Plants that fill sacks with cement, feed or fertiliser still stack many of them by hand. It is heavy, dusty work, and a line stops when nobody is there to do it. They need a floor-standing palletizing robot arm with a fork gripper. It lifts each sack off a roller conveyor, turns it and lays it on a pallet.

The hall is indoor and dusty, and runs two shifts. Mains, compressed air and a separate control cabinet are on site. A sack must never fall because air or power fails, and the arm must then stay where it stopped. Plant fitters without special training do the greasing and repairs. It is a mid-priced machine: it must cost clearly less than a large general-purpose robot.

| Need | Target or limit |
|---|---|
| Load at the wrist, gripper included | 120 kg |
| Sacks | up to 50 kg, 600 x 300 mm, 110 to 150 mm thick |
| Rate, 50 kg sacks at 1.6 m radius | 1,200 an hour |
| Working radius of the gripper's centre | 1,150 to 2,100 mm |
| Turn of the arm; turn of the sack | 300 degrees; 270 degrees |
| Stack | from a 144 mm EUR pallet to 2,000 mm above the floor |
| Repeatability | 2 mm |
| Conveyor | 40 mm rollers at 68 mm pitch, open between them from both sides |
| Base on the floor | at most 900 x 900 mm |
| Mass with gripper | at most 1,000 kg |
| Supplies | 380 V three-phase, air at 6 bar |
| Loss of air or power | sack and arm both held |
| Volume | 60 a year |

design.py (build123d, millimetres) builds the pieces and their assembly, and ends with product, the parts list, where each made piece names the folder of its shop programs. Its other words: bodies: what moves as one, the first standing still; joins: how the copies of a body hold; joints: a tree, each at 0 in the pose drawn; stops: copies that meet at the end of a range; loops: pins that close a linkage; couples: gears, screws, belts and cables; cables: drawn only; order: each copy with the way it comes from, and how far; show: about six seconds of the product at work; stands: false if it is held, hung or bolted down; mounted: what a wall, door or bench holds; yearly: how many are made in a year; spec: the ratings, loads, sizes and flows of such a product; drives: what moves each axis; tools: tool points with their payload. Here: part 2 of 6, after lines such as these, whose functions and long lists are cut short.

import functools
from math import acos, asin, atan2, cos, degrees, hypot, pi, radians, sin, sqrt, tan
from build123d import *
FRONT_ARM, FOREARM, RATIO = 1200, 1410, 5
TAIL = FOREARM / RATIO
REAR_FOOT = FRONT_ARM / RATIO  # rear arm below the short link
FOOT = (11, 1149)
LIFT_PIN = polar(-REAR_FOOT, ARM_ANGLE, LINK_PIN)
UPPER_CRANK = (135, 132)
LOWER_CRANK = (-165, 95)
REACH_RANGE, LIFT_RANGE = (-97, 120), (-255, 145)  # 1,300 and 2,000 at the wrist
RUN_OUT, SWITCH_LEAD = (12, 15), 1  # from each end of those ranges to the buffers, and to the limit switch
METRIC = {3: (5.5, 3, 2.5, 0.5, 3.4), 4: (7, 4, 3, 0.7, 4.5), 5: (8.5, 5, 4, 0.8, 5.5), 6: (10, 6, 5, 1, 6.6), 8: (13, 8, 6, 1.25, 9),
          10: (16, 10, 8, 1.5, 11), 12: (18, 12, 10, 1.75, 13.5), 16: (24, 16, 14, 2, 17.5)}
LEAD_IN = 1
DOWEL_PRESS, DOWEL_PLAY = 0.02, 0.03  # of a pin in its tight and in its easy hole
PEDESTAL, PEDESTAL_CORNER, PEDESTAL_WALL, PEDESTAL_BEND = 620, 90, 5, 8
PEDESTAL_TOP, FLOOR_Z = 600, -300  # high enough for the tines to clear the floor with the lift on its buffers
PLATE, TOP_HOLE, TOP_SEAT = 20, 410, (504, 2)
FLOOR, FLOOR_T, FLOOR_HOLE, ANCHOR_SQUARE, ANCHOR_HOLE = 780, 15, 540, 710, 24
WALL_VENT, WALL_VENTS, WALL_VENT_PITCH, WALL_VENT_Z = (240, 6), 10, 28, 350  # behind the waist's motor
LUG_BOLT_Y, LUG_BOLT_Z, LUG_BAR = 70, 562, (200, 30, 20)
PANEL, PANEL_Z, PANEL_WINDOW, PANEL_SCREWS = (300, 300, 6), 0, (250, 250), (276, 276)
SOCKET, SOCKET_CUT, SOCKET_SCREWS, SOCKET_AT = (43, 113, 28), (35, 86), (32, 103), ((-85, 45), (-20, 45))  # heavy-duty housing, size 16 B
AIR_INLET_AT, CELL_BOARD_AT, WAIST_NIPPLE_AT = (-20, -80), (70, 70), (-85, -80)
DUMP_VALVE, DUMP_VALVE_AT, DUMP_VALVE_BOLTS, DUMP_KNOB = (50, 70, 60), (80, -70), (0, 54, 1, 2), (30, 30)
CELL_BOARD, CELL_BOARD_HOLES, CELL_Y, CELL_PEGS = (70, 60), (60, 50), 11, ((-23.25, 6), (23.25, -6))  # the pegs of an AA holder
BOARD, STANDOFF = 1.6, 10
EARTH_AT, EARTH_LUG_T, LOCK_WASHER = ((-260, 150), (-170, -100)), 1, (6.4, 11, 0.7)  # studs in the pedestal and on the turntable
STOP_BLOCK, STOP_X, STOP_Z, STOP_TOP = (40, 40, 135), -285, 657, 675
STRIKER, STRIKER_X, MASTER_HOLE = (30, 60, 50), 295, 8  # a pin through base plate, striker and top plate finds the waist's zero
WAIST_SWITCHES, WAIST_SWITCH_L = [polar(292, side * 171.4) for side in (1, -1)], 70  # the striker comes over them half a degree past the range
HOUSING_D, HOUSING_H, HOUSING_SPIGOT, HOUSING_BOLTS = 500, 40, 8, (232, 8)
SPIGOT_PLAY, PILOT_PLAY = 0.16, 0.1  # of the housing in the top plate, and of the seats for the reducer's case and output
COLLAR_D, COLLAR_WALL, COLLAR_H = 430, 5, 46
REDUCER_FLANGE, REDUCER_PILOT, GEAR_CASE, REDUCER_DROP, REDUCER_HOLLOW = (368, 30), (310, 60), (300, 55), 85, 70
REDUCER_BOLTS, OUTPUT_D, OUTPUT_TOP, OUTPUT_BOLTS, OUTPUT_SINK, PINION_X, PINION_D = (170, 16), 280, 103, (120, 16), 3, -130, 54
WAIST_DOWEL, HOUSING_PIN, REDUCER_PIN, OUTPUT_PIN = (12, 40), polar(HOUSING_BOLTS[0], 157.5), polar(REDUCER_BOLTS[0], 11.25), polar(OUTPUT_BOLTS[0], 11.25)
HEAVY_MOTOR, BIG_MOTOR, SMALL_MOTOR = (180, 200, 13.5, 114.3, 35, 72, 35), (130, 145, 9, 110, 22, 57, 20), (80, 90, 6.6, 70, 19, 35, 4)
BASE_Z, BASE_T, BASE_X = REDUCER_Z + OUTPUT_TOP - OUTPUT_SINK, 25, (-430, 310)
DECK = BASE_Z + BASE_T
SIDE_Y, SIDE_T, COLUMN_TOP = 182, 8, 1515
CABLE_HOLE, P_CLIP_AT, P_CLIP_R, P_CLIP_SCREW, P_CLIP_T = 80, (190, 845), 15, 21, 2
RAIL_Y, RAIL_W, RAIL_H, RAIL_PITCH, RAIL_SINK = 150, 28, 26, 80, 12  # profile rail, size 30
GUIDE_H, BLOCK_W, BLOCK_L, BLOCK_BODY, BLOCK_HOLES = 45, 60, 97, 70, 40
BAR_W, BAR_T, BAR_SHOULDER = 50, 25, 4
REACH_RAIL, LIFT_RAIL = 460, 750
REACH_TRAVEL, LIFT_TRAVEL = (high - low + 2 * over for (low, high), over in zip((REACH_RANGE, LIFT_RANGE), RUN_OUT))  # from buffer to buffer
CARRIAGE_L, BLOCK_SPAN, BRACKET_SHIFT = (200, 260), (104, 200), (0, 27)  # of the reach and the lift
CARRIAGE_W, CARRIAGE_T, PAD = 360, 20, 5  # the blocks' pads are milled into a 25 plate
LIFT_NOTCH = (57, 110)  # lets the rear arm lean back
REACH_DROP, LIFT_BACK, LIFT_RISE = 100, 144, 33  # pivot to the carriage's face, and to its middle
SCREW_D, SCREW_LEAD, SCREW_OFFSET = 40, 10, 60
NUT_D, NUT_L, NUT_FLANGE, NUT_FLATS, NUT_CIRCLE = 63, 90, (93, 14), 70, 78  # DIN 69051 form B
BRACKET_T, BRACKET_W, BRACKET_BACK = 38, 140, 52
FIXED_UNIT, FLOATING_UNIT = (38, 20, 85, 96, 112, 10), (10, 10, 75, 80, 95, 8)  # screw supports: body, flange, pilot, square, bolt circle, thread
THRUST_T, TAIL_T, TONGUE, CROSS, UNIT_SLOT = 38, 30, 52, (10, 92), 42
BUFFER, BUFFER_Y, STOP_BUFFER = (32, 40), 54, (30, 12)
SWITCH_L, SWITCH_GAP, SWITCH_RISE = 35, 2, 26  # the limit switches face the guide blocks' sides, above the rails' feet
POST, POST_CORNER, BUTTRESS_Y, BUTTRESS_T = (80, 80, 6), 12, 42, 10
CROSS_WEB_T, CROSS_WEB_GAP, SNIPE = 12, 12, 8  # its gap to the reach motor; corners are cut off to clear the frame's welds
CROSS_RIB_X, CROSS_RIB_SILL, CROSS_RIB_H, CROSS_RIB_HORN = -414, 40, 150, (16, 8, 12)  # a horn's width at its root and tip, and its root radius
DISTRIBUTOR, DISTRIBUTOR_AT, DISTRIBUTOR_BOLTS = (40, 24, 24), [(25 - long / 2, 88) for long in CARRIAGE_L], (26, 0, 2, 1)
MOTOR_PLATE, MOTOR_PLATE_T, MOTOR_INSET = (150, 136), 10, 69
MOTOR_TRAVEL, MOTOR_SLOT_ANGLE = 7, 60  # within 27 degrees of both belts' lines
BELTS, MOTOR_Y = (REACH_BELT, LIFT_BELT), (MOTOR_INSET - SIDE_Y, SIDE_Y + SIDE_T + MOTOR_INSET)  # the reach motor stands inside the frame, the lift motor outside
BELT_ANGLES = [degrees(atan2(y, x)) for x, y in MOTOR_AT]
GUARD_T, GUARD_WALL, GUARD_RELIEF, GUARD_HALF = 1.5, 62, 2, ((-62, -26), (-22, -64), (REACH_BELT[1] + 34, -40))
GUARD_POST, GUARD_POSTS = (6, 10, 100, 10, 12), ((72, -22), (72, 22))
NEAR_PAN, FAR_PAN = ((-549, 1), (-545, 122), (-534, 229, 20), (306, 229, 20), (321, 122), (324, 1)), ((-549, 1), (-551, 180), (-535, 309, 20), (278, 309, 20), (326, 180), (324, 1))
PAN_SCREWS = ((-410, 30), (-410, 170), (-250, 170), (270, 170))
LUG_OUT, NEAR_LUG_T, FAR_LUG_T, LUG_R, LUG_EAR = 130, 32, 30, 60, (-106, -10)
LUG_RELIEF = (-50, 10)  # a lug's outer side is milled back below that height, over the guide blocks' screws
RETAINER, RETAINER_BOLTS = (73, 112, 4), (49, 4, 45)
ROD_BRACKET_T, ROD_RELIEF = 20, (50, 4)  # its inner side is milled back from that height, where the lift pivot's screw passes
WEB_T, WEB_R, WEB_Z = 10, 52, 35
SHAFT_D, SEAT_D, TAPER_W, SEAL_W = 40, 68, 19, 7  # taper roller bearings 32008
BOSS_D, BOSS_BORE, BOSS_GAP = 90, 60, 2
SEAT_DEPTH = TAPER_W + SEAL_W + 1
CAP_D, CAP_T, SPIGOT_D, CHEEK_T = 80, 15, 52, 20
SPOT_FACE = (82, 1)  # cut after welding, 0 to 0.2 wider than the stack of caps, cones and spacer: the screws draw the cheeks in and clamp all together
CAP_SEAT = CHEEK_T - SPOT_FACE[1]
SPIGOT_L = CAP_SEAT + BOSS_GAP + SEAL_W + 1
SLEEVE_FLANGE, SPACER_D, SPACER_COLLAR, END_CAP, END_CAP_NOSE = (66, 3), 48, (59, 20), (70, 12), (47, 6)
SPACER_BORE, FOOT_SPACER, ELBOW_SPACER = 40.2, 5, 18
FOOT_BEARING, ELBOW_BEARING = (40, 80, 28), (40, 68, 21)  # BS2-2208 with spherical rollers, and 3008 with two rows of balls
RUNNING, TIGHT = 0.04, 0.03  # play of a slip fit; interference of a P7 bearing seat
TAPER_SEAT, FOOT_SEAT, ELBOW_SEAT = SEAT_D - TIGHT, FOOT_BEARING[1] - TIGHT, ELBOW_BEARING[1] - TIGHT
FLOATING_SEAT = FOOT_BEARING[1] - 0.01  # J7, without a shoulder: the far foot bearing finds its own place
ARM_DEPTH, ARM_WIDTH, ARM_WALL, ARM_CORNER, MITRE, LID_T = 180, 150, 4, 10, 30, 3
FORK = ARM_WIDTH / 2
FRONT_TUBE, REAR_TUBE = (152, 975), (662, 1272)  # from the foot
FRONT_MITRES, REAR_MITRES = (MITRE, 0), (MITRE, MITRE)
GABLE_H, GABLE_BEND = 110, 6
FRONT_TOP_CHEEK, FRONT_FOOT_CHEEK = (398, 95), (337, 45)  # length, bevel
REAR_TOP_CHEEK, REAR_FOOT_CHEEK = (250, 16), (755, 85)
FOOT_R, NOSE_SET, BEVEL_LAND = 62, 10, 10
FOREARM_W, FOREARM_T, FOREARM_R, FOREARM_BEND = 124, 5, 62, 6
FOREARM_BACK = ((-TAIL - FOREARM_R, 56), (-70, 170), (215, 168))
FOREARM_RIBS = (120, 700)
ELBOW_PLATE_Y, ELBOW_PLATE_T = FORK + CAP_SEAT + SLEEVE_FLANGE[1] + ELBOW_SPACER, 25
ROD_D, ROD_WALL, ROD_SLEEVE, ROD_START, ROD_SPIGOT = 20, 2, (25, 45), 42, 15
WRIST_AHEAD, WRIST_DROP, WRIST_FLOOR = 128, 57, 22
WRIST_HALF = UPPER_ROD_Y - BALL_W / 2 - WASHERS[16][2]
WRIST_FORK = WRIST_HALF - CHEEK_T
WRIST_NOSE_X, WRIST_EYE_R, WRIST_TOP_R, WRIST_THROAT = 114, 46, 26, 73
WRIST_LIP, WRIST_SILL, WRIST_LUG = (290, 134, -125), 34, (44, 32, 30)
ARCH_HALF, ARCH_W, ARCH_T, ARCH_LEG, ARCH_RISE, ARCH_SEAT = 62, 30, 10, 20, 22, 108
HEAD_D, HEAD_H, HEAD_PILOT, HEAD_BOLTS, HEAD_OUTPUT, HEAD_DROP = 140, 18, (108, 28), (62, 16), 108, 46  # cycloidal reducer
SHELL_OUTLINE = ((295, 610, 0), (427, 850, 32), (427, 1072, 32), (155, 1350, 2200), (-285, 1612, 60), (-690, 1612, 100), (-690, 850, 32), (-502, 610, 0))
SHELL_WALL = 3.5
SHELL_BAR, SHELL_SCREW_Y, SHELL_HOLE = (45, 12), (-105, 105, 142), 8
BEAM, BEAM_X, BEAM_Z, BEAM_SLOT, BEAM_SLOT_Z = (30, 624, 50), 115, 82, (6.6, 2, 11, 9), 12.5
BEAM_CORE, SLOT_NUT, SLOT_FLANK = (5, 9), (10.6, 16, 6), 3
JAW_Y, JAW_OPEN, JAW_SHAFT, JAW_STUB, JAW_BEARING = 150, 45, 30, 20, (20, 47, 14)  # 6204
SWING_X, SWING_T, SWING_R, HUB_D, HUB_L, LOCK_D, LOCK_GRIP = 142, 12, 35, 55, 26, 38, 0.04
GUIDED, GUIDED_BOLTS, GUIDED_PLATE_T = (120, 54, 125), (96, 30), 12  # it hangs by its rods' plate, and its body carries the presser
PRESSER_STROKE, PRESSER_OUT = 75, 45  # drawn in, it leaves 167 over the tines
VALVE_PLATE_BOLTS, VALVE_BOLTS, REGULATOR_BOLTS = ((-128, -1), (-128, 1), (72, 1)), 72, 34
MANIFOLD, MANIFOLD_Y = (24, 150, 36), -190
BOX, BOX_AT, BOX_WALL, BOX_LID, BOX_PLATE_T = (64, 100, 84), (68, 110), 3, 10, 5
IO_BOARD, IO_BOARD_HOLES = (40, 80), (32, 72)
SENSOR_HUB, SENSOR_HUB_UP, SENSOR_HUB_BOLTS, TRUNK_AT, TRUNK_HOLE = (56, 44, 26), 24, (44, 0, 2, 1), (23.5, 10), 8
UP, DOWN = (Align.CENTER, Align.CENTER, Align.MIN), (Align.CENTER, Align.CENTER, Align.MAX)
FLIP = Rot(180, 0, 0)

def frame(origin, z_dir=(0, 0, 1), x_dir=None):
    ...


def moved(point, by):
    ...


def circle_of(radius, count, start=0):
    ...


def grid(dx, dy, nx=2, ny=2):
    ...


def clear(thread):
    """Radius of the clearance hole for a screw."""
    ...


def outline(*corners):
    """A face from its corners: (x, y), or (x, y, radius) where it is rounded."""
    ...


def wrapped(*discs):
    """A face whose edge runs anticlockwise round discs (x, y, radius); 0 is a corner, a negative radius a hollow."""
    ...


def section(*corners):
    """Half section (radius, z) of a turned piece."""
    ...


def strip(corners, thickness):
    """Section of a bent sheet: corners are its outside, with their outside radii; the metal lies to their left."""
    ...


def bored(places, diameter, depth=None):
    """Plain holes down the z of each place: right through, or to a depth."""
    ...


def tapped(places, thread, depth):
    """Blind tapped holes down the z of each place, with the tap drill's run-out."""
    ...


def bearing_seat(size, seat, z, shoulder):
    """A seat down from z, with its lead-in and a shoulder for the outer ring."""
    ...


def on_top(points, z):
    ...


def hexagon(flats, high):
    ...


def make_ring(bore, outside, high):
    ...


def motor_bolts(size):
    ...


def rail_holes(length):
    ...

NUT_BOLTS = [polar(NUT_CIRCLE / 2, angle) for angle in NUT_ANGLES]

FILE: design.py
def make_shoulder_screw(shoulder, long, thread, stud, head):
    with BuildPart() as pin:
        revolve(section((0, -stud), (thread / 2, -stud), (thread / 2, 0), (shoulder / 2, 0), (shoulder / 2, long), (head / 2, long), (head / 2, long + 7, 1), (0, long + 7)))
        with BuildSketch(Plane.XY.offset(long + 7)):
            RegularPolygon(shoulder / 4, 6, major_radius=False)
        extrude(amount=-4, mode=Mode.SUBTRACT)
    return pin.part


def make_flow_control():
    with BuildPart() as valve:
        Cylinder(5, 7, align=DOWN)
        add(hexagon(14, 6))
        Cylinder(5.5, 24, align=UP)
        with Locations(Pos(0, 0, 28) * Rot(80, 0, 0)):
            Cylinder(8, 40)
            with Locations((0, 0, -22)):
                Cylinder(6.5, 6)
    return valve.part


def make_locking_sleeve():
    with BuildPart() as sleeve:
        Cylinder((LOCK_D + LOCK_GRIP) / 2, 18, align=DOWN)  # as its screws spread it
        with PolarLocations((LOCK_D + JAW_STUB) / 4, 8):
            Cylinder(3.5, 4, align=UP)
        Hole((JAW_STUB - LOCK_GRIP) / 2)
        bored(on_top(circle_of((LOCK_D + JAW_STUB) / 4, 8), 4), 3.2, 2.5)
    return sleeve.part


GUIDE_RODS, PISTON_H, END_WALL = (-36, 36), 20, 14
GUIDED_DROP = GUIDED_PLATE_T + 1 + PRESSER_OUT  # from the deck to the body
CHECK_PORT, CHECK_VALVE_L = frame((-8, -GUIDED[1] / 2, -100), (0, -1, 0)), 24  # at the end whose air presses


def make_guided_cylinder():
    with BuildPart() as body:
        Box(*GUIDED, align=DOWN)
        chamfer(body.edges().filter_by(Axis.Z), 3)
        with Locations(*[(x, y * GUIDED[1] / 2, 0) for x in (-42, -18, 18, 42) for y in (1, -1)], *[(x * GUIDED[0] / 2, 0, 0) for x in (1, -1)]):  # sensor grooves
            Box(6, 6, GUIDED[2], align=DOWN, mode=Mode.SUBTRACT)
        bored([Pos(x, 0) for x in GUIDE_RODS], 16.06, GUIDED[2] - 3)
        bored([Pos(0, 0, -END_WALL)], 40, PRESSER_STROKE + PISTON_H)
        bored([Pos()], 16.06, END_WALL)
        bored(on_top(grid(*GUIDED_BOLTS), 16 - GUIDED[2]), 8, 16)
        bored([CHECK_PORT], 10, 8)
    return body.part


def make_check_valve():
    with BuildPart() as valve:
        Cylinder(5, 7, align=DOWN)
        add(hexagon(14, 6))
        Cylinder(5.5, CHECK_VALVE_L, align=UP)
        with Locations((0, 0, 8)):
            Cylinder(8, CHECK_VALVE_L - 8, align=UP)
        with Locations(frame((0, 0, 16), (0, 1, 0))):  # pilot port
            Cylinder(4, 14, align=UP)
        with Locations(frame((0, 0, 16), (1, 0, 0))):  # hand vent
            Cylinder(5, 13, align=UP)
    return valve.part


def make_guided_plate():
    piston = GUIDED_DROP + END_WALL + PRESSER_STROKE - PRESSER_OUT
    with BuildPart() as slide:
        Box(GUIDED[0] - 4, GUIDED[1] - 4, GUIDED_PLATE_T, align=DOWN)
        with Locations(*[(x, 0, 0) for x in GUIDE_RODS]):
            Cylinder(8, GUIDED[2] + 8, align=DOWN)
        Cylinder(8, piston, align=DOWN)
        with Locations((0, 0, -piston)):
            Cylinder(19.95, PISTON_H, align=DOWN)
        bored(on_top(grid(*GUIDED_BOLTS), 0), 8, GUIDED_PLATE_T)
    return slide.part


def make_valve_bank():
    with BuildPart() as bank:  # x along the beam, y up
        Box(VALVE_BOLTS + 12, 36, 14, align=UP)
        with Locations(*[(x, 0, 14) for x, _ in grid(19, 0, 3, 1)]):
            Box(18, 36, 24, align=UP)
            with Locations((0, 28, 2)):  # the two coils
                Box(16, 22, 20, align=UP)
        with Locations((0, 38, 18)):  # they plug into one strip, which has the seven-pin socket
            Box(54, 6, 16, align=UP)
        with Locations(*[Pos(x, -18, 7) * Rot(90, 0, 0) for x in (-20, 0)]):  # silencers
            Cone(6, 4, 16, align=UP)
        bored(on_top(grid(VALVE_BOLTS, 0, 2, 1), 0), 4.5)
    return bank.part


def make_regulator():
    with BuildPart() as body:
        Box(REGULATOR_BOLTS + 10, 12, 4, align=UP)
        with Locations((0, -34, 0)):
            Box(40, 36, 40, align=UP)
        with Locations((0, -12, 0)):
            Box(20, 16, 4, align=UP)
        with Locations(Pos(0, -16, 22) * Rot(-90, 0, 0)):  # knob
            Cylinder(12, 30, align=UP)
        with Locations(Pos(0, -34, 20) * Rot(0, 90, 0)):  # push-in ports
            Cylinder(6.5, 64)
        bored([Pos(0, -34, 40)], 10, 9)
        bored(on_top(grid(REGULATOR_BOLTS, 0, 2, 1), 4), 4.5, 4)
    return body.part


def make_gauge():
    with BuildPart() as gauge:
        revolve(section((0, -8), (5, -8), (5, 0), (7, 0), (7, 5), (17, 5, 2), (17, 24), (15, 24), (15, 22), (2, 22), (2, 23.5), (0, 23.5)))
        with Locations(Pos(0, 0, 22) * Rot(0, 0, 120)):  # pointer
            Box(12, 1.2, 1, align=(Align.MIN, Align.CENTER, Align.MIN))
    return gauge.part


MANIFOLD_PORTS, MANIFOLD_BOLTS, MANIFOLD_SINK = (-66, -51, 45, 60), (-25, 20), 9


def make_manifold():
    with BuildPart() as block:
        Box(*MANIFOLD, align=UP)
        with Locations(*[(0, y, MANIFOLD[2]) for y in MANIFOLD_PORTS]):
            Cone(5.5, 3.5, 18, align=UP)
        with Locations(*[(0, y, MANIFOLD[2]) for y in MANIFOLD_BOLTS]):
            CounterBoreHole(clear(6), 5.5, MANIFOLD_SINK)
    return block.part


SENSOR_PORTS = grid(13, 18, 3, 2)


def make_sensor_hub():
    with BuildPart() as hub:
        Box(*SENSOR_HUB, align=UP)
        fillet(hub.edges().filter_by(Axis.Z), 3)
        with Locations(*on_top(SENSOR_PORTS, SENSOR_HUB[2])):
            Cylinder(4, 6, align=UP)
        bored(on_top(grid(*SENSOR_HUB_BOLTS), 0), METRIC[4][4])
    return hub.part


def make_slot_nut():
    wide, long, high = SLOT_NUT
    half = [(wide / 2, 0), (wide / 2, 0.2 - SLOT_FLANK), (BEAM_SLOT[0] / 2 + 0.2, -high)]
    with BuildPart() as nut:
        extrude(Plane.XZ * outline(*half, *[(-x, z) for x, z in half[::-1]]), amount=long / 2, both=True)
        Hole(3)
    return nut.part


def make_beam_cap():
    with BuildPart() as cap:
        with BuildSketch():
            RectangleRounded(BEAM[0], BEAM[2], 2)
        extrude(amount=3)
        with Locations((0, BEAM_CORE[1]), (0, -BEAM_CORE[1])):
            Cylinder(BEAM_CORE[0] / 2 + 0.04, 8, align=DOWN)
    return cap.part


BOX_POSTS = grid(BOX[0] - 11, BOX[1] - 11)
BOX_GLANDS = [frame((x, BOX[1] / 2, z), (0, 1, 0)) for x, z in ((-10, 26), (10, 56))]


def make_box():
    with BuildPart() as box:
        with BuildSketch():
            RectangleRounded(*BOX[:2], 4)
        extrude(amount=BOX[2])
        with BuildSketch(Plane.XY.offset(BOX_WALL)):
            Rectangle(BOX[0] - 2 * BOX_WALL, BOX[1] - 2 * BOX_WALL)
            with Locations(*BOX_POSTS):
                Rectangle(9, 9, mode=Mode.SUBTRACT)
        extrude(amount=BOX[2], mode=Mode.SUBTRACT)
        bored(on_top(BOX_POSTS, BOX[2]), 4, 14)
        bored(on_top(grid(*IO_BOARD_HOLES), BOX_WALL), 3.4, BOX_WALL)
        bored(BOX_GLANDS, 20, BOX_WALL)
        bored([Pos(*TRUNK_AT, BOX_WALL)], TRUNK_HOLE, BOX_WALL)
    return box.part


def make_box_lid():
    with BuildPart() as lid:
        with BuildSketch():
            RectangleRounded(*BOX[:2], 4)
        extrude(amount=BOX_LID)
        fillet(lid.edges().group_by(Axis.Z)[-1], 2)
        bored(on_top(BOX_POSTS, 0), 4.5)
    return lid.part


# ---------------------------------------------------------------- Pedestal
def octagon(half, corner):
    return [(half - corner, -half), (half, corner - half), (half, half - corner), (half - corner, half), (corner - half, half), (-half, half - corner), (-half, corner - half), (corner - half, -half)]


WALL_Z = FLOOR_Z + FLOOR_T
WALL_H = PEDESTAL_TOP - PLATE - WALL_Z
WALL_LINE = [(0, -PEDESTAL / 2), *[(*p, PEDESTAL_BEND + PEDESTAL_WALL) for p in octagon(PEDESTAL / 2, PEDESTAL_CORNER)[:4]], (0, PEDESTAL / 2)]


def on_wall(y, z):
    return frame((PEDESTAL / 2, y, z - WALL_Z), (1, 0, 0))


def make_floor_plate():
    with BuildPart() as plate:
        with BuildSketch():
            RectangleRounded(FLOOR, FLOOR, 40)
            Circle(FLOOR_HOLE / 2, mode=Mode.SUBTRACT)
        extrude(amount=FLOOR_T)
        bored(on_top([p for p in grid(ANCHOR_SQUARE / 2, ANCHOR_SQUARE / 2, 3, 3) if any(p)], 0), ANCHOR_HOLE)
        bored([Pos(*EARTH_AT[0])], 6)
    return plate.part


def make_front_wall():
    with BuildPart() as wall:
        extrude(strip(WALL_LINE, PEDESTAL_WALL), amount=WALL_H)
        bored([on_wall(y, LUG_BOLT_Z) for y in (LUG_BOLT_Y, -LUG_BOLT_Y)], METRIC[16][4], PEDESTAL_WALL)
    return wall.part


VENT_HEIGHTS = [WALL_VENT_Z + up for _, up in grid(0, WALL_VENT_PITCH, 1, WALL_VENTS)]


def make_rear_wall():
    with BuildPart() as wall:
        extrude(strip(WALL_LINE, PEDESTAL_WALL), amount=WALL_H)
        with BuildSketch(on_wall(0, PANEL_Z)):
            RectangleRounded(*PANEL_WINDOW, 10)
            with Locations(*[(0, z - PANEL_Z) for z in VENT_HEIGHTS]):
                SlotOverall(*WALL_VENT)
        extrude(amount=-PEDESTAL_WALL, mode=Mode.SUBTRACT)
        bored([on_wall(0, PANEL_Z) * Pos(*p) for p in grid(*PANEL_SCREWS)], 6, PEDESTAL_WALL)
    return wall.part


def make_top_plate():
    with BuildPart() as plate:
        extrude(outline(*[(*p, PEDESTAL_BEND + PEDESTAL_WALL) for p in octagon(PEDESTAL / 2, PEDESTAL_CORNER)]), amount=PLATE)
        with Locations((STOP_X + STOP_BLOCK[0] / 2, 0)):  # the stop block passes through, and is welded to the wall below
            Box(2 * STOP_BLOCK[0], STOP_BLOCK[1] + 0.4, PLATE, align=(Align.MAX, Align.CENTER, Align.MIN), mode=Mode.SUBTRACT)
        bored([Pos(0, 0, PLATE)], *TOP_SEAT)
        with Locations((0, 0, PLATE - TOP_SEAT[1])):
            CounterSinkHole(TOP_HOLE / 2, TOP_HOLE / 2 + LEAD_IN, counter_sink_angle=90)
        bored(on_top(circle_of(*HOUSING_BOLTS) + WAIST_SWITCHES, 0), 12)
        bored([Pos(*HOUSING_PIN)], WAIST_DOWEL[0] - DOWEL_PRESS)
        bored([Pos(STRIKER_X, 0)], MASTER_HOLE + DOWEL_PLAY)
    return plate.part


def make_lug_bar():
    with BuildPart() as bar:  # takes the two transport bolts
        Box(*LUG_BAR, align=UP)
        bored(on_top(grid(2 * LUG_BOLT_Y, 0, 2, 1), 0), 16)
    return bar.part


def make_stop_block():
    with BuildPart() as block:
        Box(*STOP_BLOCK, align=UP)
        bored([frame((0, 0, STOP_BLOCK[2] + STOP_Z - STOP_TOP), (0, 1, 0))], 8)
    return block.part


SOCKET_PLACES = on_top(SOCKET_AT, 0)


def make_connector_panel():
    with BuildPart() as panel:
        with BuildSketch():
            RectangleRounded(*PANEL[:2], 8)
            with Locations(*SOCKET_PLACES):
                RectangleRounded(*SOCKET_CUT, 2, mode=Mode.SUBTRACT)
        extrude(amount=PANEL[2])
        bored(on_top(grid(*PANEL_SCREWS), 0), METRIC[6][4])
        bored([place * Pos(*p) for place in SOCKET_PLACES for p in grid(*SOCKET_SCREWS)], 4)
        bored([Pos(*moved(p, CELL_BOARD_AT)) for p in grid(*CELL_BOARD_HOLES)], 3)
        bored([Pos(*AIR_INLET_AT)], 16.5)
        bored([Pos(*DUMP_VALVE_AT)], DUMP_KNOB[0] + 1)
        bored([Pos(*moved(p, DUMP_VALVE_AT)) for p in grid(*DUMP_VALVE_BOLTS)], METRIC[6][4])
        bored([Pos(*WAIST_NIPPLE_AT)], 6)
    return panel.part


def bare_board(size, holes):
    with BuildPart() as board:
        Box(*size, BOARD, align=UP)
        bored(on_top(grid(*holes), 0), 3.2)
    return board.part


def make_cell_board():
    with BuildPart() as board:
        add(bare_board(CELL_BOARD, CELL_BOARD_HOLES))
        bored([Pos(x, CELL_Y + y) for x, y in CELL_PEGS], 2.6)
    return board.part


def make_gripper_board():
    return bare_board(IO_BOARD, IO_BOARD_HOLES)


# ---------------------------------------------------------------- Waist
def make_waist_housing():
    bore, spigot = (REDUCER_PILOT[0] + PILOT_PLAY) / 2, (TOP_HOLE - SPIGOT_PLAY) / 2
    with BuildPart() as housing:
        revolve(section((bore, LEAD_IN - HOUSING_SPIGOT), (bore + LEAD_IN, -HOUSING_SPIGOT), (spigot, -HOUSING_SPIGOT), (spigot, 0), (HOUSING_D / 2, 0), (HOUSING_D / 2, HOUSING_H), (bore, HOUSING_H)))
        bored(on_top(circle_of(*HOUSING_BOLTS) + circle_of(*REDUCER_BOLTS), 0), METRIC[12][4])
        bored(on_top((HOUSING_PIN, REDUCER_PIN), 0), WAIST_DOWEL[0] + DOWEL_PLAY)
    return housing.part


def make_collar():
    return make_ring(COLLAR_D - 2 * COLLAR_WALL, COLLAR_D, COLLAR_H)


# ---------------------------------------------------------------- Turntable frame
def make_base_plate():
    half = SIDE_Y + SIDE_T + 7
    with BuildPart() as plate:
        extrude(outline((BASE_X[0], -half, 10), (BASE_X[1], -half, 10), (BASE_X[1], half, 10), (BASE_X[0], half, 10)), amount=BASE_T)
        Hole(CABLE_HOLE / 2)
        with BuildSketch():
            with Locations((-330, 0)):
                RectangleRounded(130, 300, 40)
        extrude(amount=BASE_T, mode=Mode.SUBTRACT)
        bored([FLIP], OUTPUT_D + PILOT_PLAY, OUTPUT_SINK)
        bored(on_top(circle_of(*OUTPUT_BOLTS), 0), METRIC[12][4])
        bored([Pos(*OUTPUT_PIN)], WAIST_DOWEL[0] - DOWEL_PRESS)  # the dowel is pressed in until flush with the top, and slides into the reducer's output
        bored([Pos(STRIKER_X, 0)], MASTER_HOLE + DOWEL_PLAY)
        bored([Pos(*EARTH_AT[1])], 6)
        tapped([Pos(x, side * y) * FLIP for x, y in PAN_SCREWS for side in (1, -1)], 6, 12)
    return plate.part


def bar_seat(bar):
    """The stretch of a side plate's edge on which a shell bar is welded, in the outline's order."""
    place = shell_face(*SHELL_BARS[bar], wall=SHELL_WALL + SHELL_BAR[0])
    return [((place * Pos(0, along)).position.X, (place * Pos(0, along)).position.Z) for along in (-11, 11)]


BED_DROP = CARRIAGE_T + GUIDE_H
SWITCH_OFFSET = [(span + BLOCK_BODY) / 2 + SWITCH_LEAD for span in BLOCK_SPAN]
# A guide block's steel body comes level with a switch just past the range, and the drive has the run-out to brake in. The slides also find their zeros on them
SWITCH_POINTS = [*[(FOOT[0] + end + side * SWITCH_OFFSET[0], FOOT[1] - REACH_DROP - BED_DROP + SWITCH_RISE) for end, side in zip(REACH_RANGE, (-1, 1))],
                 *[(LIFT_PIN[0] - LIFT_BACK - BED_DROP + SWITCH_RISE, LIFT_PIN[1] + LIFT_RISE + end + side * SWITCH_OFFSET[1]) for end, side in zip(LIFT_RANGE, (-1, 1))]]
REACH_SCREW_Z, LIFT_SCREW_X = FOOT[1] - REACH_DROP - CARRIAGE_T - SCREW_OFFSET, LIFT_PIN[0] - LIFT_BACK - CARRIAGE_T - SCREW_OFFSET
TAIL_BACK = LIFT_SCREW_X - SHELL_OUTLINE[5][0] - SHELL_WALL - SHELL_BAR[0]  # from the lift's screw to the rear shell bars, which brace its post


def make_side_plate():
    rail_top, notch = FOOT[1] - REACH_DROP - CARRIAGE_T, DECK + 41
    with BuildPart() as plate:
        with BuildSketch():
            add(outline((BASE_X[0], DECK), (bar_seat(0)[0][0], DECK), *bar_seat(0), (380, 870, 30), *bar_seat(1), (330, 1060, 20), (270, rail_top, 40), (-330, rail_top, 60), (-440, COLUMN_TOP, 15),
                        (-530, COLUMN_TOP, 15), bar_seat(2)[0], bar_seat(3)[1], (-590, notch, 10), (BASE_X[0], notch, 10)))
            for left, low, right, high in ((-400, 775, -130, 905), (-70, 775, 150, 905), (-610, 905, -535, 1290)):
                add(outline((left, low, 30), (right, low, 30), (right, high, 30), (left, high, 30)), mode=Mode.SUBTRACT)
        extrude(amount=SIDE_T)
        bored(on_top(SWITCH_POINTS, 0), 12)
        bored([Pos(*moved(P_CLIP_AT, (0, P_CLIP_SCREW)))], 6)
    return plate.part


def make_striker():
    with BuildPart() as block:
        Box(*STRIKER, align=DOWN)
        Hole((MASTER_HOLE + DOWEL_PLAY) / 2)
    return block.part


RAIL_ON_BAR = RAIL_Y - SIDE_Y + BAR_W / 2


def rail_bar(length):
    """The rail is pushed against the shoulder, which is milled with its bed."""
    with BuildPart() as bar:
        Box(length, BAR_W, BAR_T, align=DOWN)
        with Locations((0, BAR_W / 2)):
            Box(length, BAR_W / 2 - RAIL_ON_BAR - RAIL_W / 2, BAR_SHOULDER, align=(Align.CENTER, Align.MAX, Align.MIN))
        bored([Pos(x, RAIL_ON_BAR) for x, _ in rail_holes(length)], 8)
    return bar.part


def make_reach_bar():
    return rail_bar(REACH_RAIL)


def make_lift_bar():
    return rail_bar(LIFT_RAIL)


def support_plate(thickness, size, half):
    """Holds a screw support and two buffers; the screw drops in through the slot."""
    with BuildPart() as plate:
        with BuildSketch():
            add(outline(*half, *[(c[0], -c[1], *c[2:]) for c in half[::-1]]))
            Rectangle(2 * TONGUE, UNIT_SLOT, align=(Align.MIN, Align.CENTER), mode=Mode.SUBTRACT)
        extrude(amount=thickness)
        Hole(size[2] / 2)
        bored(on_top(circle_of(size[4] / 2, 4, 45), 0), size[5])
        bored(on_top(grid(0, 2 * BUFFER_Y, 1, 2), 0), 8)
    return plate.part

def make_thrust_plate():
    with BuildPart() as plate:
        add(support_plate(THRUST_T, FIXED_UNIT, [(-CROSS[1], -SIDE_Y), (-CROSS[0], -SIDE_Y), (-CROSS[0], -BRACKET_W / 2 - 4, 4), (TONGUE, -BRACKET_W / 2, 5)]))
        tapped([Rot(0, 0, BELT_ANGLES[0]) * Pos(*p) * FLIP for p in GUARD_POSTS], 6, 12)
    return plate.part


def make_tail_plate():
    return support_plate(TAIL_T, FLOATING_UNIT, [(-TAIL_BACK, -BUTTRESS_Y - BUTTRESS_T), (-BUFFER[0] / 2, -BRACKET_W / 2), (TONGUE, -BRACKET_W / 2, 5)])


def box_tube(width, height, wall, corner, length):
    with BuildPart() as tube:
        with BuildSketch():
            RectangleRounded(width, height, corner)
            RectangleRounded(width - 2 * wall, height - 2 * wall, corner - wall, mode=Mode.SUBTRACT)
        extrude(amount=length)
    return tube.part


def make_reach_post():
    """One of two buttresses, edgeways to the screw's thrust; the tail plate stands in their slots."""
    front = FOOT[0] + REACH_RANGE[0] - RUN_OUT[0] - BRACKET_T / 2 - BUFFER[1]
    back, foot, top = front - TAIL_T, REACH_SCREW_Z - TAIL_BACK, REACH_SCREW_Z + 20
    with BuildPart() as post:
        extrude(outline((front + 28, DECK), (front + 28, foot + 20, 20), (front + 10, foot + 65, 3), (front + 0.4, foot + 65), (front + 0.4, foot), (back, foot), (back, top), (back - 12, top, 4),
                        (back - 32, top - 60, 30), (back - 32, foot - 15, 40), (back - 72, DECK + 35, 10), (back - 72, DECK)), amount=BUTTRESS_T)
    return post.part


def make_cross_web():
    """Stands under the reach's thrust plate, x up, and takes the waist's torque from the rails down to the base plate."""
    foot, top, edge = DECK - REACH_SCREW_Z, -CROSS[1], MOTOR_Y[0] + BIG_MOTOR[0] / 2 + CROSS_WEB_GAP
    with BuildPart() as web:
        extrude(outline((foot, edge), (top, edge), (top, SIDE_Y - SNIPE), (top - SNIPE, SIDE_Y), (foot + SNIPE, SIDE_Y), (foot, SIDE_Y - SNIPE)), amount=CROSS_WEB_T)
    return web.part


def make_cross_rib():
    """Braces the side plates' heels. Its sill and horns leave the lift's rails free for cutter and key."""
    root, tip, radius = CROSS_RIB_HORN
    half = [(SIDE_Y - SNIPE, 0), (SIDE_Y, SNIPE), (SIDE_Y, CROSS_RIB_H), (SIDE_Y - tip, CROSS_RIB_H, tip / 2), (SIDE_Y - root, CROSS_RIB_SILL, radius)]
    with BuildPart() as rib:
        extrude(outline(*half, *[(-c[0], *c[1:]) for c in half[::-1]]), amount=SIDE_T)
    return rib.part


def make_lift_post():
    return box_tube(*POST, POST_CORNER, LIFT_TRAVEL + 2 * BUFFER[1] + BRACKET_T)


def make_motor_plate():
    with BuildPart() as plate:
        with BuildSketch():
            add(outline((-MOTOR_PLATE[0] / 2, -MOTOR_INSET), (MOTOR_PLATE[0] / 2, -MOTOR_INSET), (MOTOR_PLATE[0] / 2, MOTOR_PLATE[1] / 2, 12), (-MOTOR_PLATE[0] / 2, MOTOR_PLATE[1] / 2, 12)))
            SlotCenterToCenter(MOTOR_TRAVEL, BIG_MOTOR[3] + 0.5, rotation=MOTOR_SLOT_ANGLE, mode=Mode.SUBTRACT)
            with Locations(*motor_bolts(BIG_MOTOR)):  # slots to tighten the belt
                SlotCenterToCenter(MOTOR_TRAVEL, METRIC[8][4], rotation=MOTOR_SLOT_ANGLE, mode=Mode.SUBTRACT)
        extrude(amount=MOTOR_PLATE_T)
    return plate.part


GUARD_FLOOR = [*GUARD_HALF, *[(x, -y) for x, y in GUARD_HALF[::-1]]]


def guard_walls():
    """For each edge of the guard's floor a place (x outward, y along the edge) and the length of its wall."""
    edges = [(Vector(*a), Vector(*b)) for a, b in zip(GUARD_FLOOR, GUARD_FLOOR[1:] + GUARD_FLOOR[:1])]
    return [(frame((a + b) / 2, x_dir=(b.Y - a.Y, a.X - b.X, 0)), (b - a).length - 2 * GUARD_RELIEF) for a, b in edges]


def make_belt_guard():
    wall = Plane.XZ * strip([(-1, 0), (2 * GUARD_T, 0, 2 * GUARD_T), (2 * GUARD_T, GUARD_WALL)], GUARD_T)
    with BuildPart() as guard:  # over the reach belt, which lies under the arm slot
        extrude(outline(*GUARD_FLOOR), amount=GUARD_T)
        for place, long in guard_walls():
            extrude(place * wall, amount=long / 2, both=True)
        bored(on_top(GUARD_POSTS, 0), METRIC[6][4])
    return guard.part


def pan(corners):
    """Half of the floor that closes the shell from below."""
    with BuildPart() as sheet:
        with BuildSketch():
            add(outline(*corners))
            Circle(OUTPUT_D / 2 + 6, mode=Mode.SUBTRACT)
            with Locations((STRIKER_X + STRIKER[0] / 2, 0)):
                RectangleRounded(2 * STRIKER[0] + 6, STRIKER[1] + 12, 3, mode=Mode.SUBTRACT)
        extrude(amount=GUARD_T)
        bored(on_top(PAN_SCREWS, 0), METRIC[6][4])
    return sheet.part


def make_near_pan():
    return pan(NEAR_PAN)


def make_far_pan():
    return pan(FAR_PAN)


# ---------------------------------------------------------------- Carriages
BLOCKS = [grid(span, 2 * RAIL_Y) for span in BLOCK_SPAN]
BLOCK_BOLTS = [[moved(block, p) for block in blocks for p in grid(BLOCK_HOLES, BLOCK_HOLES)] for blocks in BLOCKS]
PAD_EDGES = (RAIL_Y - BLOCK_W / 2, 1 + BLOCK_W / 2 - RAIL_Y)  # the blocks of one rail are pushed against their pad's edge


def carriage_plate(k):
    with BuildPart() as plate:
        with BuildSketch(Plane.XY.offset(-PAD)):
            RectangleRounded(CARRIAGE_L[k], CARRIAGE_W, 10)
        extrude(amount=CARRIAGE_T + PAD)
        for edge in PAD_EDGES:
            with Locations((0, edge)):
                Box(CARRIAGE_L[k], CARRIAGE_W, PAD, align=(Align.CENTER, Align.MIN if edge > 0 else Align.MAX, Align.MAX), mode=Mode.SUBTRACT)
        bored(on_top(BLOCK_BOLTS[k], 0), METRIC[8][4])
        bored([Pos(*moved(p, DISTRIBUTOR_AT[k])) for p in grid(*DISTRIBUTOR_BOLTS)], METRIC[6][4])
        bored([Pos(*DISTRIBUTOR_AT[k])], 6)  # for the grease nipple
    return plate.part


def make_carriage_plate():
    return carriage_plate(0)


def make_lift_plate():
    low, half = LIFT_NOTCH
    with BuildPart() as plate:
        add(carriage_plate(1))
        extrude(outline((low, -half, 10), (CARRIAGE_L[1], -half), (CARRIAGE_L[1], half), (low, half, 10)), amount=CARRIAGE_T, both=True, mode=Mode.SUBTRACT)
    return plate.part


def make_nut_bracket():
    top = SCREW_OFFSET - PAD
    with BuildPart() as bracket:
        extrude(outline((-BRACKET_BACK, -BRACKET_W / 2, 5), (top, -BRACKET_W / 2), (top, BRACKET_W / 2), (-BRACKET_BACK, BRACKET_W / 2, 5)), amount=BRACKET_T)
        with Locations(FLIP):
            CounterSinkHole(NUT_D / 2, NUT_D / 2 + LEAD_IN / 2, counter_sink_angle=90)
        tapped([place * FLIP for place in on_top(NUT_BOLTS, 0)], 8, 22)
    return bracket.part


def foot_lug(thickness, *corners):
    """Carries the front arm's shaft; the bearing goes in from the outside, which is up. It is welded along its inner side and its ends."""
    extrude(wrapped((-LUG_R, -REACH_DROP, 0), *corners, (0, 0, LUG_R)), amount=thickness)
    with Locations((0, LUG_RELIEF[0], thickness)):
        Box(2 * CARRIAGE_L[0], REACH_DROP, LUG_RELIEF[1], align=(Align.CENTER, Align.MAX, Align.MAX), mode=Mode.SUBTRACT)


def make_near_lug():
    with BuildPart() as lug:  # its bearing alone locates the arm sideways
        foot_lug(NEAR_LUG_T, (LUG_R, -REACH_DROP, 0))
        bearing_seat(FOOT_BEARING, FOOT_SEAT, NEAR_LUG_T, (FOOT_BEARING[1] - RETAINER[0]) / 2)
        tapped(on_top(circle_of(*RETAINER_BOLTS), NEAR_LUG_T), 6, 16)
    return lug.part


def make_far_lug():
    with BuildPart() as lug:
        foot_lug(FAR_LUG_T, (CARRIAGE_L[0] / 2 - 10, -REACH_DROP, 0), (-LUG_EAR[0], LUG_EAR[1], 28))
        with Locations((LUG_R, 0, FAR_LUG_T)):  # the ear is milled back as far, and takes the rod's bracket
            Box(CARRIAGE_L[0], 2 * REACH_DROP, LUG_RELIEF[1], align=(Align.MIN, Align.CENTER, Align.MAX), mode=Mode.SUBTRACT)
        with Locations((0, 0, FAR_LUG_T)):
            CounterSinkHole(FLOATING_SEAT / 2, FLOATING_SEAT / 2 + LEAD_IN / 2, counter_sink_angle=90)
    return lug.part


def make_bearing_retainer():
    with BuildPart() as ring:
        add(make_ring(*RETAINER))
        bored(on_top(circle_of(*RETAINER_BOLTS), 0), METRIC[6][4])
    return ring.part


def make_rod_bracket():
    with BuildPart() as bracket:
        extrude(wrapped((*LUG_EAR, 23), (*LOWER_CRANK, 22)), amount=ROD_BRACKET_T)
        with Locations((LOWER_CRANK[0], ROD_RELIEF[0], ROD_BRACKET_T)):
            Box(200, 100, ROD_RELIEF[1], align=(Align.CENTER, Align.MIN, Align.MAX), mode=Mode.SUBTRACT)
        bored([Pos(*LOWER_CRANK)], 16)
    return bracket.part


def make_lift_web():
    with BuildPart() as web:
        extrude(wrapped((0, 0, WEB_R + 4), (-LIFT_BACK, 80, 0), (-LIFT_BACK, -80, 0)), amount=WEB_T)
        Hole(BOSS_D / 2 + 0.2)
    return web.part


def make_link_web():
    with BuildPart() as web:
        extrude(wrapped((0, 0, WEB_R), (TAIL, 0, WEB_R)), amount=WEB_T)
        bored([Pos(), Pos(TAIL, 0)], BOSS_D + 0.4)
    return web.part


# ---------------------------------------------------------------- Pivots
def boss_profile(fork):
    end = fork - BOSS_GAP
    half = [(BOSS_BORE / 2, end - SEAT_DEPTH), (TAPER_SEAT / 2, end - SEAT_DEPTH), (TAPER_SEAT / 2, end - LEAD_IN), (TAPER_SEAT / 2 + LEAD_IN, end), (BOSS_D / 2 - LEAD_IN, end), (BOSS_D / 2, end - LEAD_IN)]
    return [*half, *[(r, -z) for r, z in half[::-1]]]


def make_boss():
    with BuildPart() as boss:
        revolve(section(*boss_profile(FORK)))
    return boss.part


def make_wrist_boss():
    with BuildPart() as boss:
        revolve(section(*boss_profile(WRIST_FORK)))
    return boss.part


CAP_BORE = SPIGOT_L - 4
SHAFT_END = CAP_SEAT - SPIGOT_L + CAP_BORE - 3  # beyond the cheek's inner face
PIVOT_SHAFT, WRIST_SHAFT = 2 * (FORK + SHAFT_END), 2 * (WRIST_FORK + SHAFT_END)
ELBOW_SHAFT, FOOT_SHAFT = FORK + SHAFT_END + ELBOW_PLATE_Y + ELBOW_BEARING[2] - 1, 2 * (LUG_OUT - 1)
SHAFT_THREAD = 28


def shaft(length):
    with BuildPart() as pin:
        Cylinder(SHAFT_D / 2 - 0.01, length, align=UP)
        chamfer(pin.edges().filter_by(GeomType.CIRCLE), LEAD_IN)
        tapped([Pos(0, 0, length), FLIP], 12, SHAFT_THREAD)
    return pin.part


def make_pivot_shaft():
    return shaft(PIVOT_SHAFT)


def make_wrist_shaft():
    return shaft(WRIST_SHAFT)


def make_elbow_shaft():
    return shaft(ELBOW_SHAFT)


def make_foot_shaft():
    return shaft(FOOT_SHAFT)


def spigot_corners():
    bore, spigot = SHAFT_D / 2 + 0.01, SPIGOT_D / 2 - RUNNING / 2
    return [(bore, LEAD_IN - SPIGOT_L), (bore + LEAD_IN, -SPIGOT_L), (spigot - LEAD_IN, -SPIGOT_L), (spigot, LEAD_IN - SPIGOT_L), (spigot, 0)]


def make_pivot_cap():
    corners = spigot_corners()
    with BuildPart() as cap:
        revolve(section(*corners, (CAP_D / 2, 0), (CAP_D / 2, CAP_T, 5), (clear(12), CAP_T), (clear(12), CAP_BORE - SPIGOT_L), (corners[0][0], CAP_BORE - SPIGOT_L)))
    return cap.part


def make_pivot_sleeve():
    corners = spigot_corners()
    with BuildPart() as sleeve:
        revolve(section(*corners, (SLEEVE_FLANGE[0] / 2, 0), (SLEEVE_FLANGE[0] / 2, SLEEVE_FLANGE[1]), (corners[0][0], SLEEVE_FLANGE[1])))
    return sleeve.part


def make_spacer():
    return make_ring(SPACER_BORE, SPACER_D, FOOT_SPACER)


def make_elbow_spacer():
    return make_ring(SPACER_BORE, SPACER_D, ELBOW_SPACER)


def cone_gap(fork):
    """Between the cones of a pivot. Its spacer is faced to the length measured over the dry bearings, before any seal goes in: that sets the preload."""
    return 2 * (fork - BOSS_GAP - SEAT_DEPTH)


def cone_spacer(fork):
    """Its collar keeps it in the middle of the boss until the shaft comes."""
    end, bore, rim, collar = cone_gap(fork) / 2, SPACER_BORE / 2, SPACER_D / 2, SPACER_COLLAR[0] / 2
    half = [(collar, SPACER_COLLAR[1] / 2 - LEAD_IN), (collar - LEAD_IN, SPACER_COLLAR[1] / 2), (rim, SPACER_COLLAR[1] / 2), (rim, end), (bore + LEAD_IN, end), (bore, end - LEAD_IN)]
    with BuildPart() as spacer:
        revolve(section(*half, *[(r, -z) for r, z in half[::-1]]))
    return spacer.part


def make_cone_spacer():
    return cone_spacer(FORK)


def make_wrist_spacer():
    return cone_spacer(WRIST_FORK)


def make_end_cap():
    nose, rim, high = END_CAP_NOSE[0] / 2, END_CAP[0] / 2, END_CAP[1]
    with BuildPart() as cap:  # the nose has the BS2-2208's abutment diameter
        revolve(section((clear(12), 0), (nose, 0), (nose, END_CAP_NOSE[1]), (rim, END_CAP_NOSE[1]), (rim, high - LEAD_IN), (rim - LEAD_IN, high), (clear(12), high)))
    return cap.part


# ---------------------------------------------------------------- Arms
def arm_tube(ends, mitres):
    with BuildPart() as tube:
        with BuildSketch(Plane.YZ.offset(ends[0] - ARM_DEPTH)):
            RectangleRounded(ARM_DEPTH, ARM_WIDTH, ARM_CORNER)
            RectangleRounded(ARM_DEPTH - 2 * ARM_WALL, ARM_WIDTH - 2 * ARM_WALL, ARM_CORNER - ARM_WALL, mode=Mode.SUBTRACT)
        extrude(amount=ends[1] - ends[0] + 2 * ARM_DEPTH)
        for end in tube_ends(ends, mitres):
            split(bisect_by=Plane(end), keep=Keep.BOTTOM)
    return tube.part


def tube_ends(ends, mitres):
    """The cut faces, with z outward."""
    return [Pos(x, 0) * Rot(0, 0, -mitre) * frame((0, 0, 0), (out, 0, 0)) for x, mitre, out in zip(ends, mitres, (-1, 1))]


def make_front_tube():
    return arm_tube(FRONT_TUBE, FRONT_MITRES)


def make_rear_tube():
    return arm_tube(REAR_TUBE, REAR_MITRES)  # the lower mitre clears the lift's brake


def tube_lid(mitre):
    with BuildPart() as lid:
        with BuildSketch():
            RectangleRounded(round((ARM_DEPTH - ARM_WALL) / cos(radians(mitre))), ARM_WIDTH - ARM_WALL, ARM_CORNER)
        extrude(amount=LID_T)
        Hole(3)  # vent
    return lid.part


def make_square_lid():
    return tube_lid(0)


def make_mitre_lid():
    return tube_lid(MITRE)


GABLE_FOOT = FRONT_TUBE[1] + LID_T + ARM_WALL * sin(atan2(ARM_DEPTH / 2, GABLE_H))
GABLE_LINE = [(GABLE_FOOT, -ARM_DEPTH / 2), (GABLE_FOOT + GABLE_H, 0, GABLE_BEND + ARM_WALL), (GABLE_FOOT, ARM_DEPTH / 2)]


def make_gable():
    with BuildPart() as plate:  # closes the front arm's fork up to the forearm
        extrude(strip(GABLE_LINE, ARM_WALL), amount=ARM_WIDTH)
    return plate.part


def cheek(size, nose, widest, pins):
    """Its pin is at the origin and its bevelled end, which is welded to the tube, toward x."""
    length, bevel = size
    half = ARM_DEPTH / 2
    corners = [(length, -half, 0), (length, half, 0)]
    with BuildPart() as plate:
        extrude(wrapped(nose, *([(widest, -half, 0), *corners, (widest, half, 0)] if widest else corners)), amount=CHEEK_T)
        extrude(Plane.XZ * outline((length - bevel, CHEEK_T), (length, BEVEL_LAND), (length, CHEEK_T)), amount=half, both=True, mode=Mode.SUBTRACT)
        for x in pins:
            bored([Pos(x, 0, CHEEK_T)], *SPOT_FACE)
            with Locations((x, 0, CHEEK_T - SPOT_FACE[1])):
                CounterSinkHole(SPIGOT_D / 2, SPIGOT_D / 2 + LEAD_IN, counter_sink_angle=90)
    return plate.part


def make_front_top_cheek():
    return cheek(FRONT_TOP_CHEEK, (NOSE_SET, 0, ARM_DEPTH / 2), 0, [0])


def make_front_foot_cheek():
    return cheek(FRONT_FOOT_CHEEK, (0, 0, FOOT_R), 85, [0])


def make_rear_top_cheek():
    return cheek(REAR_TOP_CHEEK, (NOSE_SET, 0, ARM_DEPTH / 2), 0, [0])


def make_rear_foot_cheek():
    return cheek(REAR_FOOT_CHEEK, (0, 0, FOOT_R), 200, [0, REAR_FOOT])


KNUCKLE = FOREARM_BACK[-1]
BACK_SLOPE = atan2(KNUCKLE[1], FOREARM - KNUCKLE[0]) - asin(FOREARM_R / hypot(KNUCKLE[1], FOREARM - KNUCKLE[0]))
FOREARM_INSIDE = FOREARM_W - 2 * FOREARM_T


def on_back(x):
    return x, KNUCKLE[1] - (x - KNUCKLE[0]) * tan(BACK_SLOPE)


NOSE = (KNUCKLE[0] + (KNUCKLE[1] + FOREARM_R) / tan(BACK_SLOPE), -FOREARM_R, FOREARM_R)
BACK_LINE = [on_back(FOREARM - 40), *[(*p, FOREARM_BEND + FOREARM_T) for p in FOREARM_BACK[::-1]], (FOREARM_BACK[0][0], FOREARM_T - FOREARM_R)]
BELLY_LINE = [(FOREARM_BACK[0][0], -FOREARM_R), NOSE, on_back(FOREARM - 40)]


def make_forearm_side():
    with BuildPart() as side:
        extrude(outline(BELLY_LINE[0], NOSE, *BACK_LINE[1:-1]), amount=FOREARM_T)
        bored([Pos(x, 0) for x in (-TAIL, 0, FOREARM)], BOSS_D + 0.4)
    return side.part


def make_forearm_back():
    with BuildPart() as plate:
        extrude(strip(BACK_LINE, FOREARM_T), amount=FOREARM_INSIDE)
    return plate.part


def make_forearm_belly():
    with BuildPart() as plate:
        extrude(strip(BELLY_LINE, FOREARM_T), amount=FOREARM_INSIDE)
    return plate.part


def make_forearm_rib():
    high = round(on_back(FOREARM_RIBS[-1] + FOREARM_T)[1]) + FOREARM_R - 2 * FOREARM_T - 1
    with BuildPart() as rib:
        with BuildSketch():
            with Locations((high / 2, 0)):
                Rectangle(high, FOREARM_INSIDE)
                SlotOverall(high - 70, 50, mode=Mode.SUBTRACT)
        extrude(amount=FOREARM_T)
    return rib.part


# ---------------------------------------------------------------- Levelling
def make_elbow_plate():
    with BuildPart() as plate:
        extrude(wrapped((0, 0, 55), (140, 35, 20), (182, 88, 20), (*UPPER_CRANK, 30), (*LOWER_CRANK, 26)), amount=ELBOW_PLATE_T)
        bearing_seat(ELBOW_BEARING, ELBOW_SEAT, ELBOW_PLATE_T, 3)
        bored(on_top((UPPER_CRANK, LOWER_CRANK), 0), 16)
    return plate.part


ROD_TUBE_START = ROD_START + ROD_SLEEVE[1]


def make_upper_rod():
    return make_ring(ROD_D - 2 * ROD_WALL, ROD_D, FOREARM - 2 * ROD_TUBE_START)


def make_lower_rod():
    return make_ring(ROD_D - 2 * ROD_WALL, ROD_D, FRONT_ARM - 2 * ROD_TUBE_START)


def make_rod_sleeve():
    rim, long, spigot = ROD_SLEEVE[0] / 2, ROD_SLEEVE[1], ROD_D / 2 - ROD_WALL - 0.15
    with BuildPart() as sleeve:
        revolve(section((0, -ROD_SPIGOT), (spigot - LEAD_IN, -ROD_SPIGOT), (spigot, LEAD_IN - ROD_SPIGOT), (spigot, 0), (rim, 0), (rim, long - LEAD_IN), (rim - LEAD_IN, long), (0, long)))
        tapped([Pos(0, 0, long)], 16, 28)
    return sleeve.part


# ---------------------------------------------------------------- Wrist
CAST_DRAFT, CAST_STOCK, CAST_FILLET, WRIST_LUG_X = 1.5, 2.5, 2.5, 216


def wrist_form():
    """The housing's outside as it is cast, drafted from its middle plane."""
    front, low, half = WRIST_NOSE_X + WRIST_HALF, -WRIST_DROP - 2 * CAST_STOCK, WRIST_HALF + CAST_STOCK
    side = wrapped((0, 0, WRIST_EYE_R + 2), (66, low, 0), (front + 20, low, 0), (front + 20, 4, 0), WRIST_LIP, (*UPPER_CRANK, WRIST_TOP_R + 2))
    plan = outline((-60, -half), (front, -half, WRIST_HALF), (front, half, WRIST_HALF), (-60, half))
    with BuildPart() as form:
        extrude(side, amount=half, both=True, taper=CAST_DRAFT)
        extrude(Plane.XZ * plan, amount=250, both=True, mode=Mode.INTERSECT)
        with BuildSketch():
            with Locations((WRIST_LUG_X - 8, 0)):
                RectangleRounded(WRIST_LUG[0], WRIST_LUG[2], 3)
        extrude(amount=WRIST_LUG[1] / 2, both=True, taper=CAST_DRAFT)
        fillet(form.edges(Select.NEW), CAST_FILLET)
        with BuildSketch():  # bosses for the arch's screws
            with Locations(UPPER_CRANK):
                Circle(WRIST_TOP_R + 1)
        extrude(amount=half, both=True, taper=CAST_DRAFT)
    return form.part


def wrist_room():
    """The room between the cheeks, for the forearm and the motor."""
    with BuildPart() as room:
        extrude(Plane.XZ.offset(WRIST_DROP - WRIST_FLOOR) * outline((-90, -WRIST_FORK), (WRIST_NOSE_X + WRIST_THROAT, -WRIST_FORK, WRIST_FORK - 1), (WRIST_NOSE_X + WRIST_THROAT, WRIST_FORK, WRIST_FORK - 1),
                                                                    (-90, WRIST_FORK)), amount=250, dir=(0, 1, 0))
        fillet(room.edges().group_by(Axis.Y)[0], 4)
        gap = ARCH_HALF - CAST_STOCK
        extrude(Plane.YZ.offset(WRIST_NOSE_X) * outline((WRIST_SILL, -gap, 50), (200, -gap), (200, gap), (WRIST_SILL, gap, 50)), amount=130, dir=(1, 0, 0))
        with Locations((58, 0)):
            Box(148, 2 * WRIST_DROP + 60, 2 * WRIST_FORK, align=(Align.MAX, Align.CENTER, Align.CENTER))
        with Locations(*[Pos(*UPPER_CRANK) * side * Pos(0, 0, ARCH_HALF - CAST_STOCK) for side in (Pos(), FLIP)]):
            Cylinder(20, CHEEK_T, align=UP, mode=Mode.SUBTRACT)
        fillet([edge for edge in room.edges(Select.NEW) if abs((edge @ 0.5).Z) > ARCH_HALF], CAST_FILLET)
    return room.part


WRIST_SEAT = frame((WRIST_AHEAD, -WRIST_DROP, 0), (0, 1, 0))


def make_wrist_housing():
    with BuildPart() as housing:
        add(wrist_form())
        Box(600, 600, 2 * WRIST_HALF, mode=Mode.INTERSECT)
        add(wrist_room(), mode=Mode.SUBTRACT)
        split(bisect_by=Plane(WRIST_SEAT))
        with Locations((UPPER_CRANK[0], ARCH_SEAT)):
            Box(120, 80, 2 * ARCH_HALF, align=(Align.CENTER, Align.MIN, Align.CENTER), mode=Mode.SUBTRACT)
        bored([Pos()], SPIGOT_D)
        bored([side * Pos(0, 0, WRIST_HALF) for side in (Pos(), FLIP)], *SPOT_FACE)
        bored([Pos(*UPPER_CRANK)], 16.5)
        bored([WRIST_SEAT * FLIP], HEAD_PILOT[0], WRIST_FLOOR)
        tapped([WRIST_SEAT * Pos(*p) * FLIP for p in circle_of(*HEAD_BOLTS)], 6, 14)
        bored([frame((WRIST_LUG_X, 0, 0), (0, 1, 0))], 16)
    return housing.part


def make_wrist_arch():
    inside, leg, top = ARCH_HALF - ARCH_T, ARCH_HALF - ARCH_LEG, ARCH_RISE + ARCH_HALF
    with BuildPart() as arch:
        with BuildSketch():
            add(outline((-ARCH_HALF, -18, 3), (ARCH_HALF, -18, 3), (ARCH_HALF, top, ARCH_HALF - 1), (-ARCH_HALF, top, ARCH_HALF - 1)))
            half = [(leg, -30), (leg, ARCH_RISE + inside, leg - 1)]
            add(outline(*half, *[(-c[0], *c[1:]) for c in half[::-1]]), mode=Mode.SUBTRACT)
        extrude(amount=ARCH_W)
        bored([frame((0, 0, ARCH_W / 2), (1, 0, 0))], 16)
    return arch.part


ARCH_CAP = (48, 8)


def make_arch_cap():
    with BuildPart() as cap:
        revolve(section((8.5, 0), (ARCH_CAP[0] / 2, 0), (ARCH_CAP[0] / 2, ARCH_CAP[1], 2), (8.5, ARCH_CAP[1])))
    return cap.part
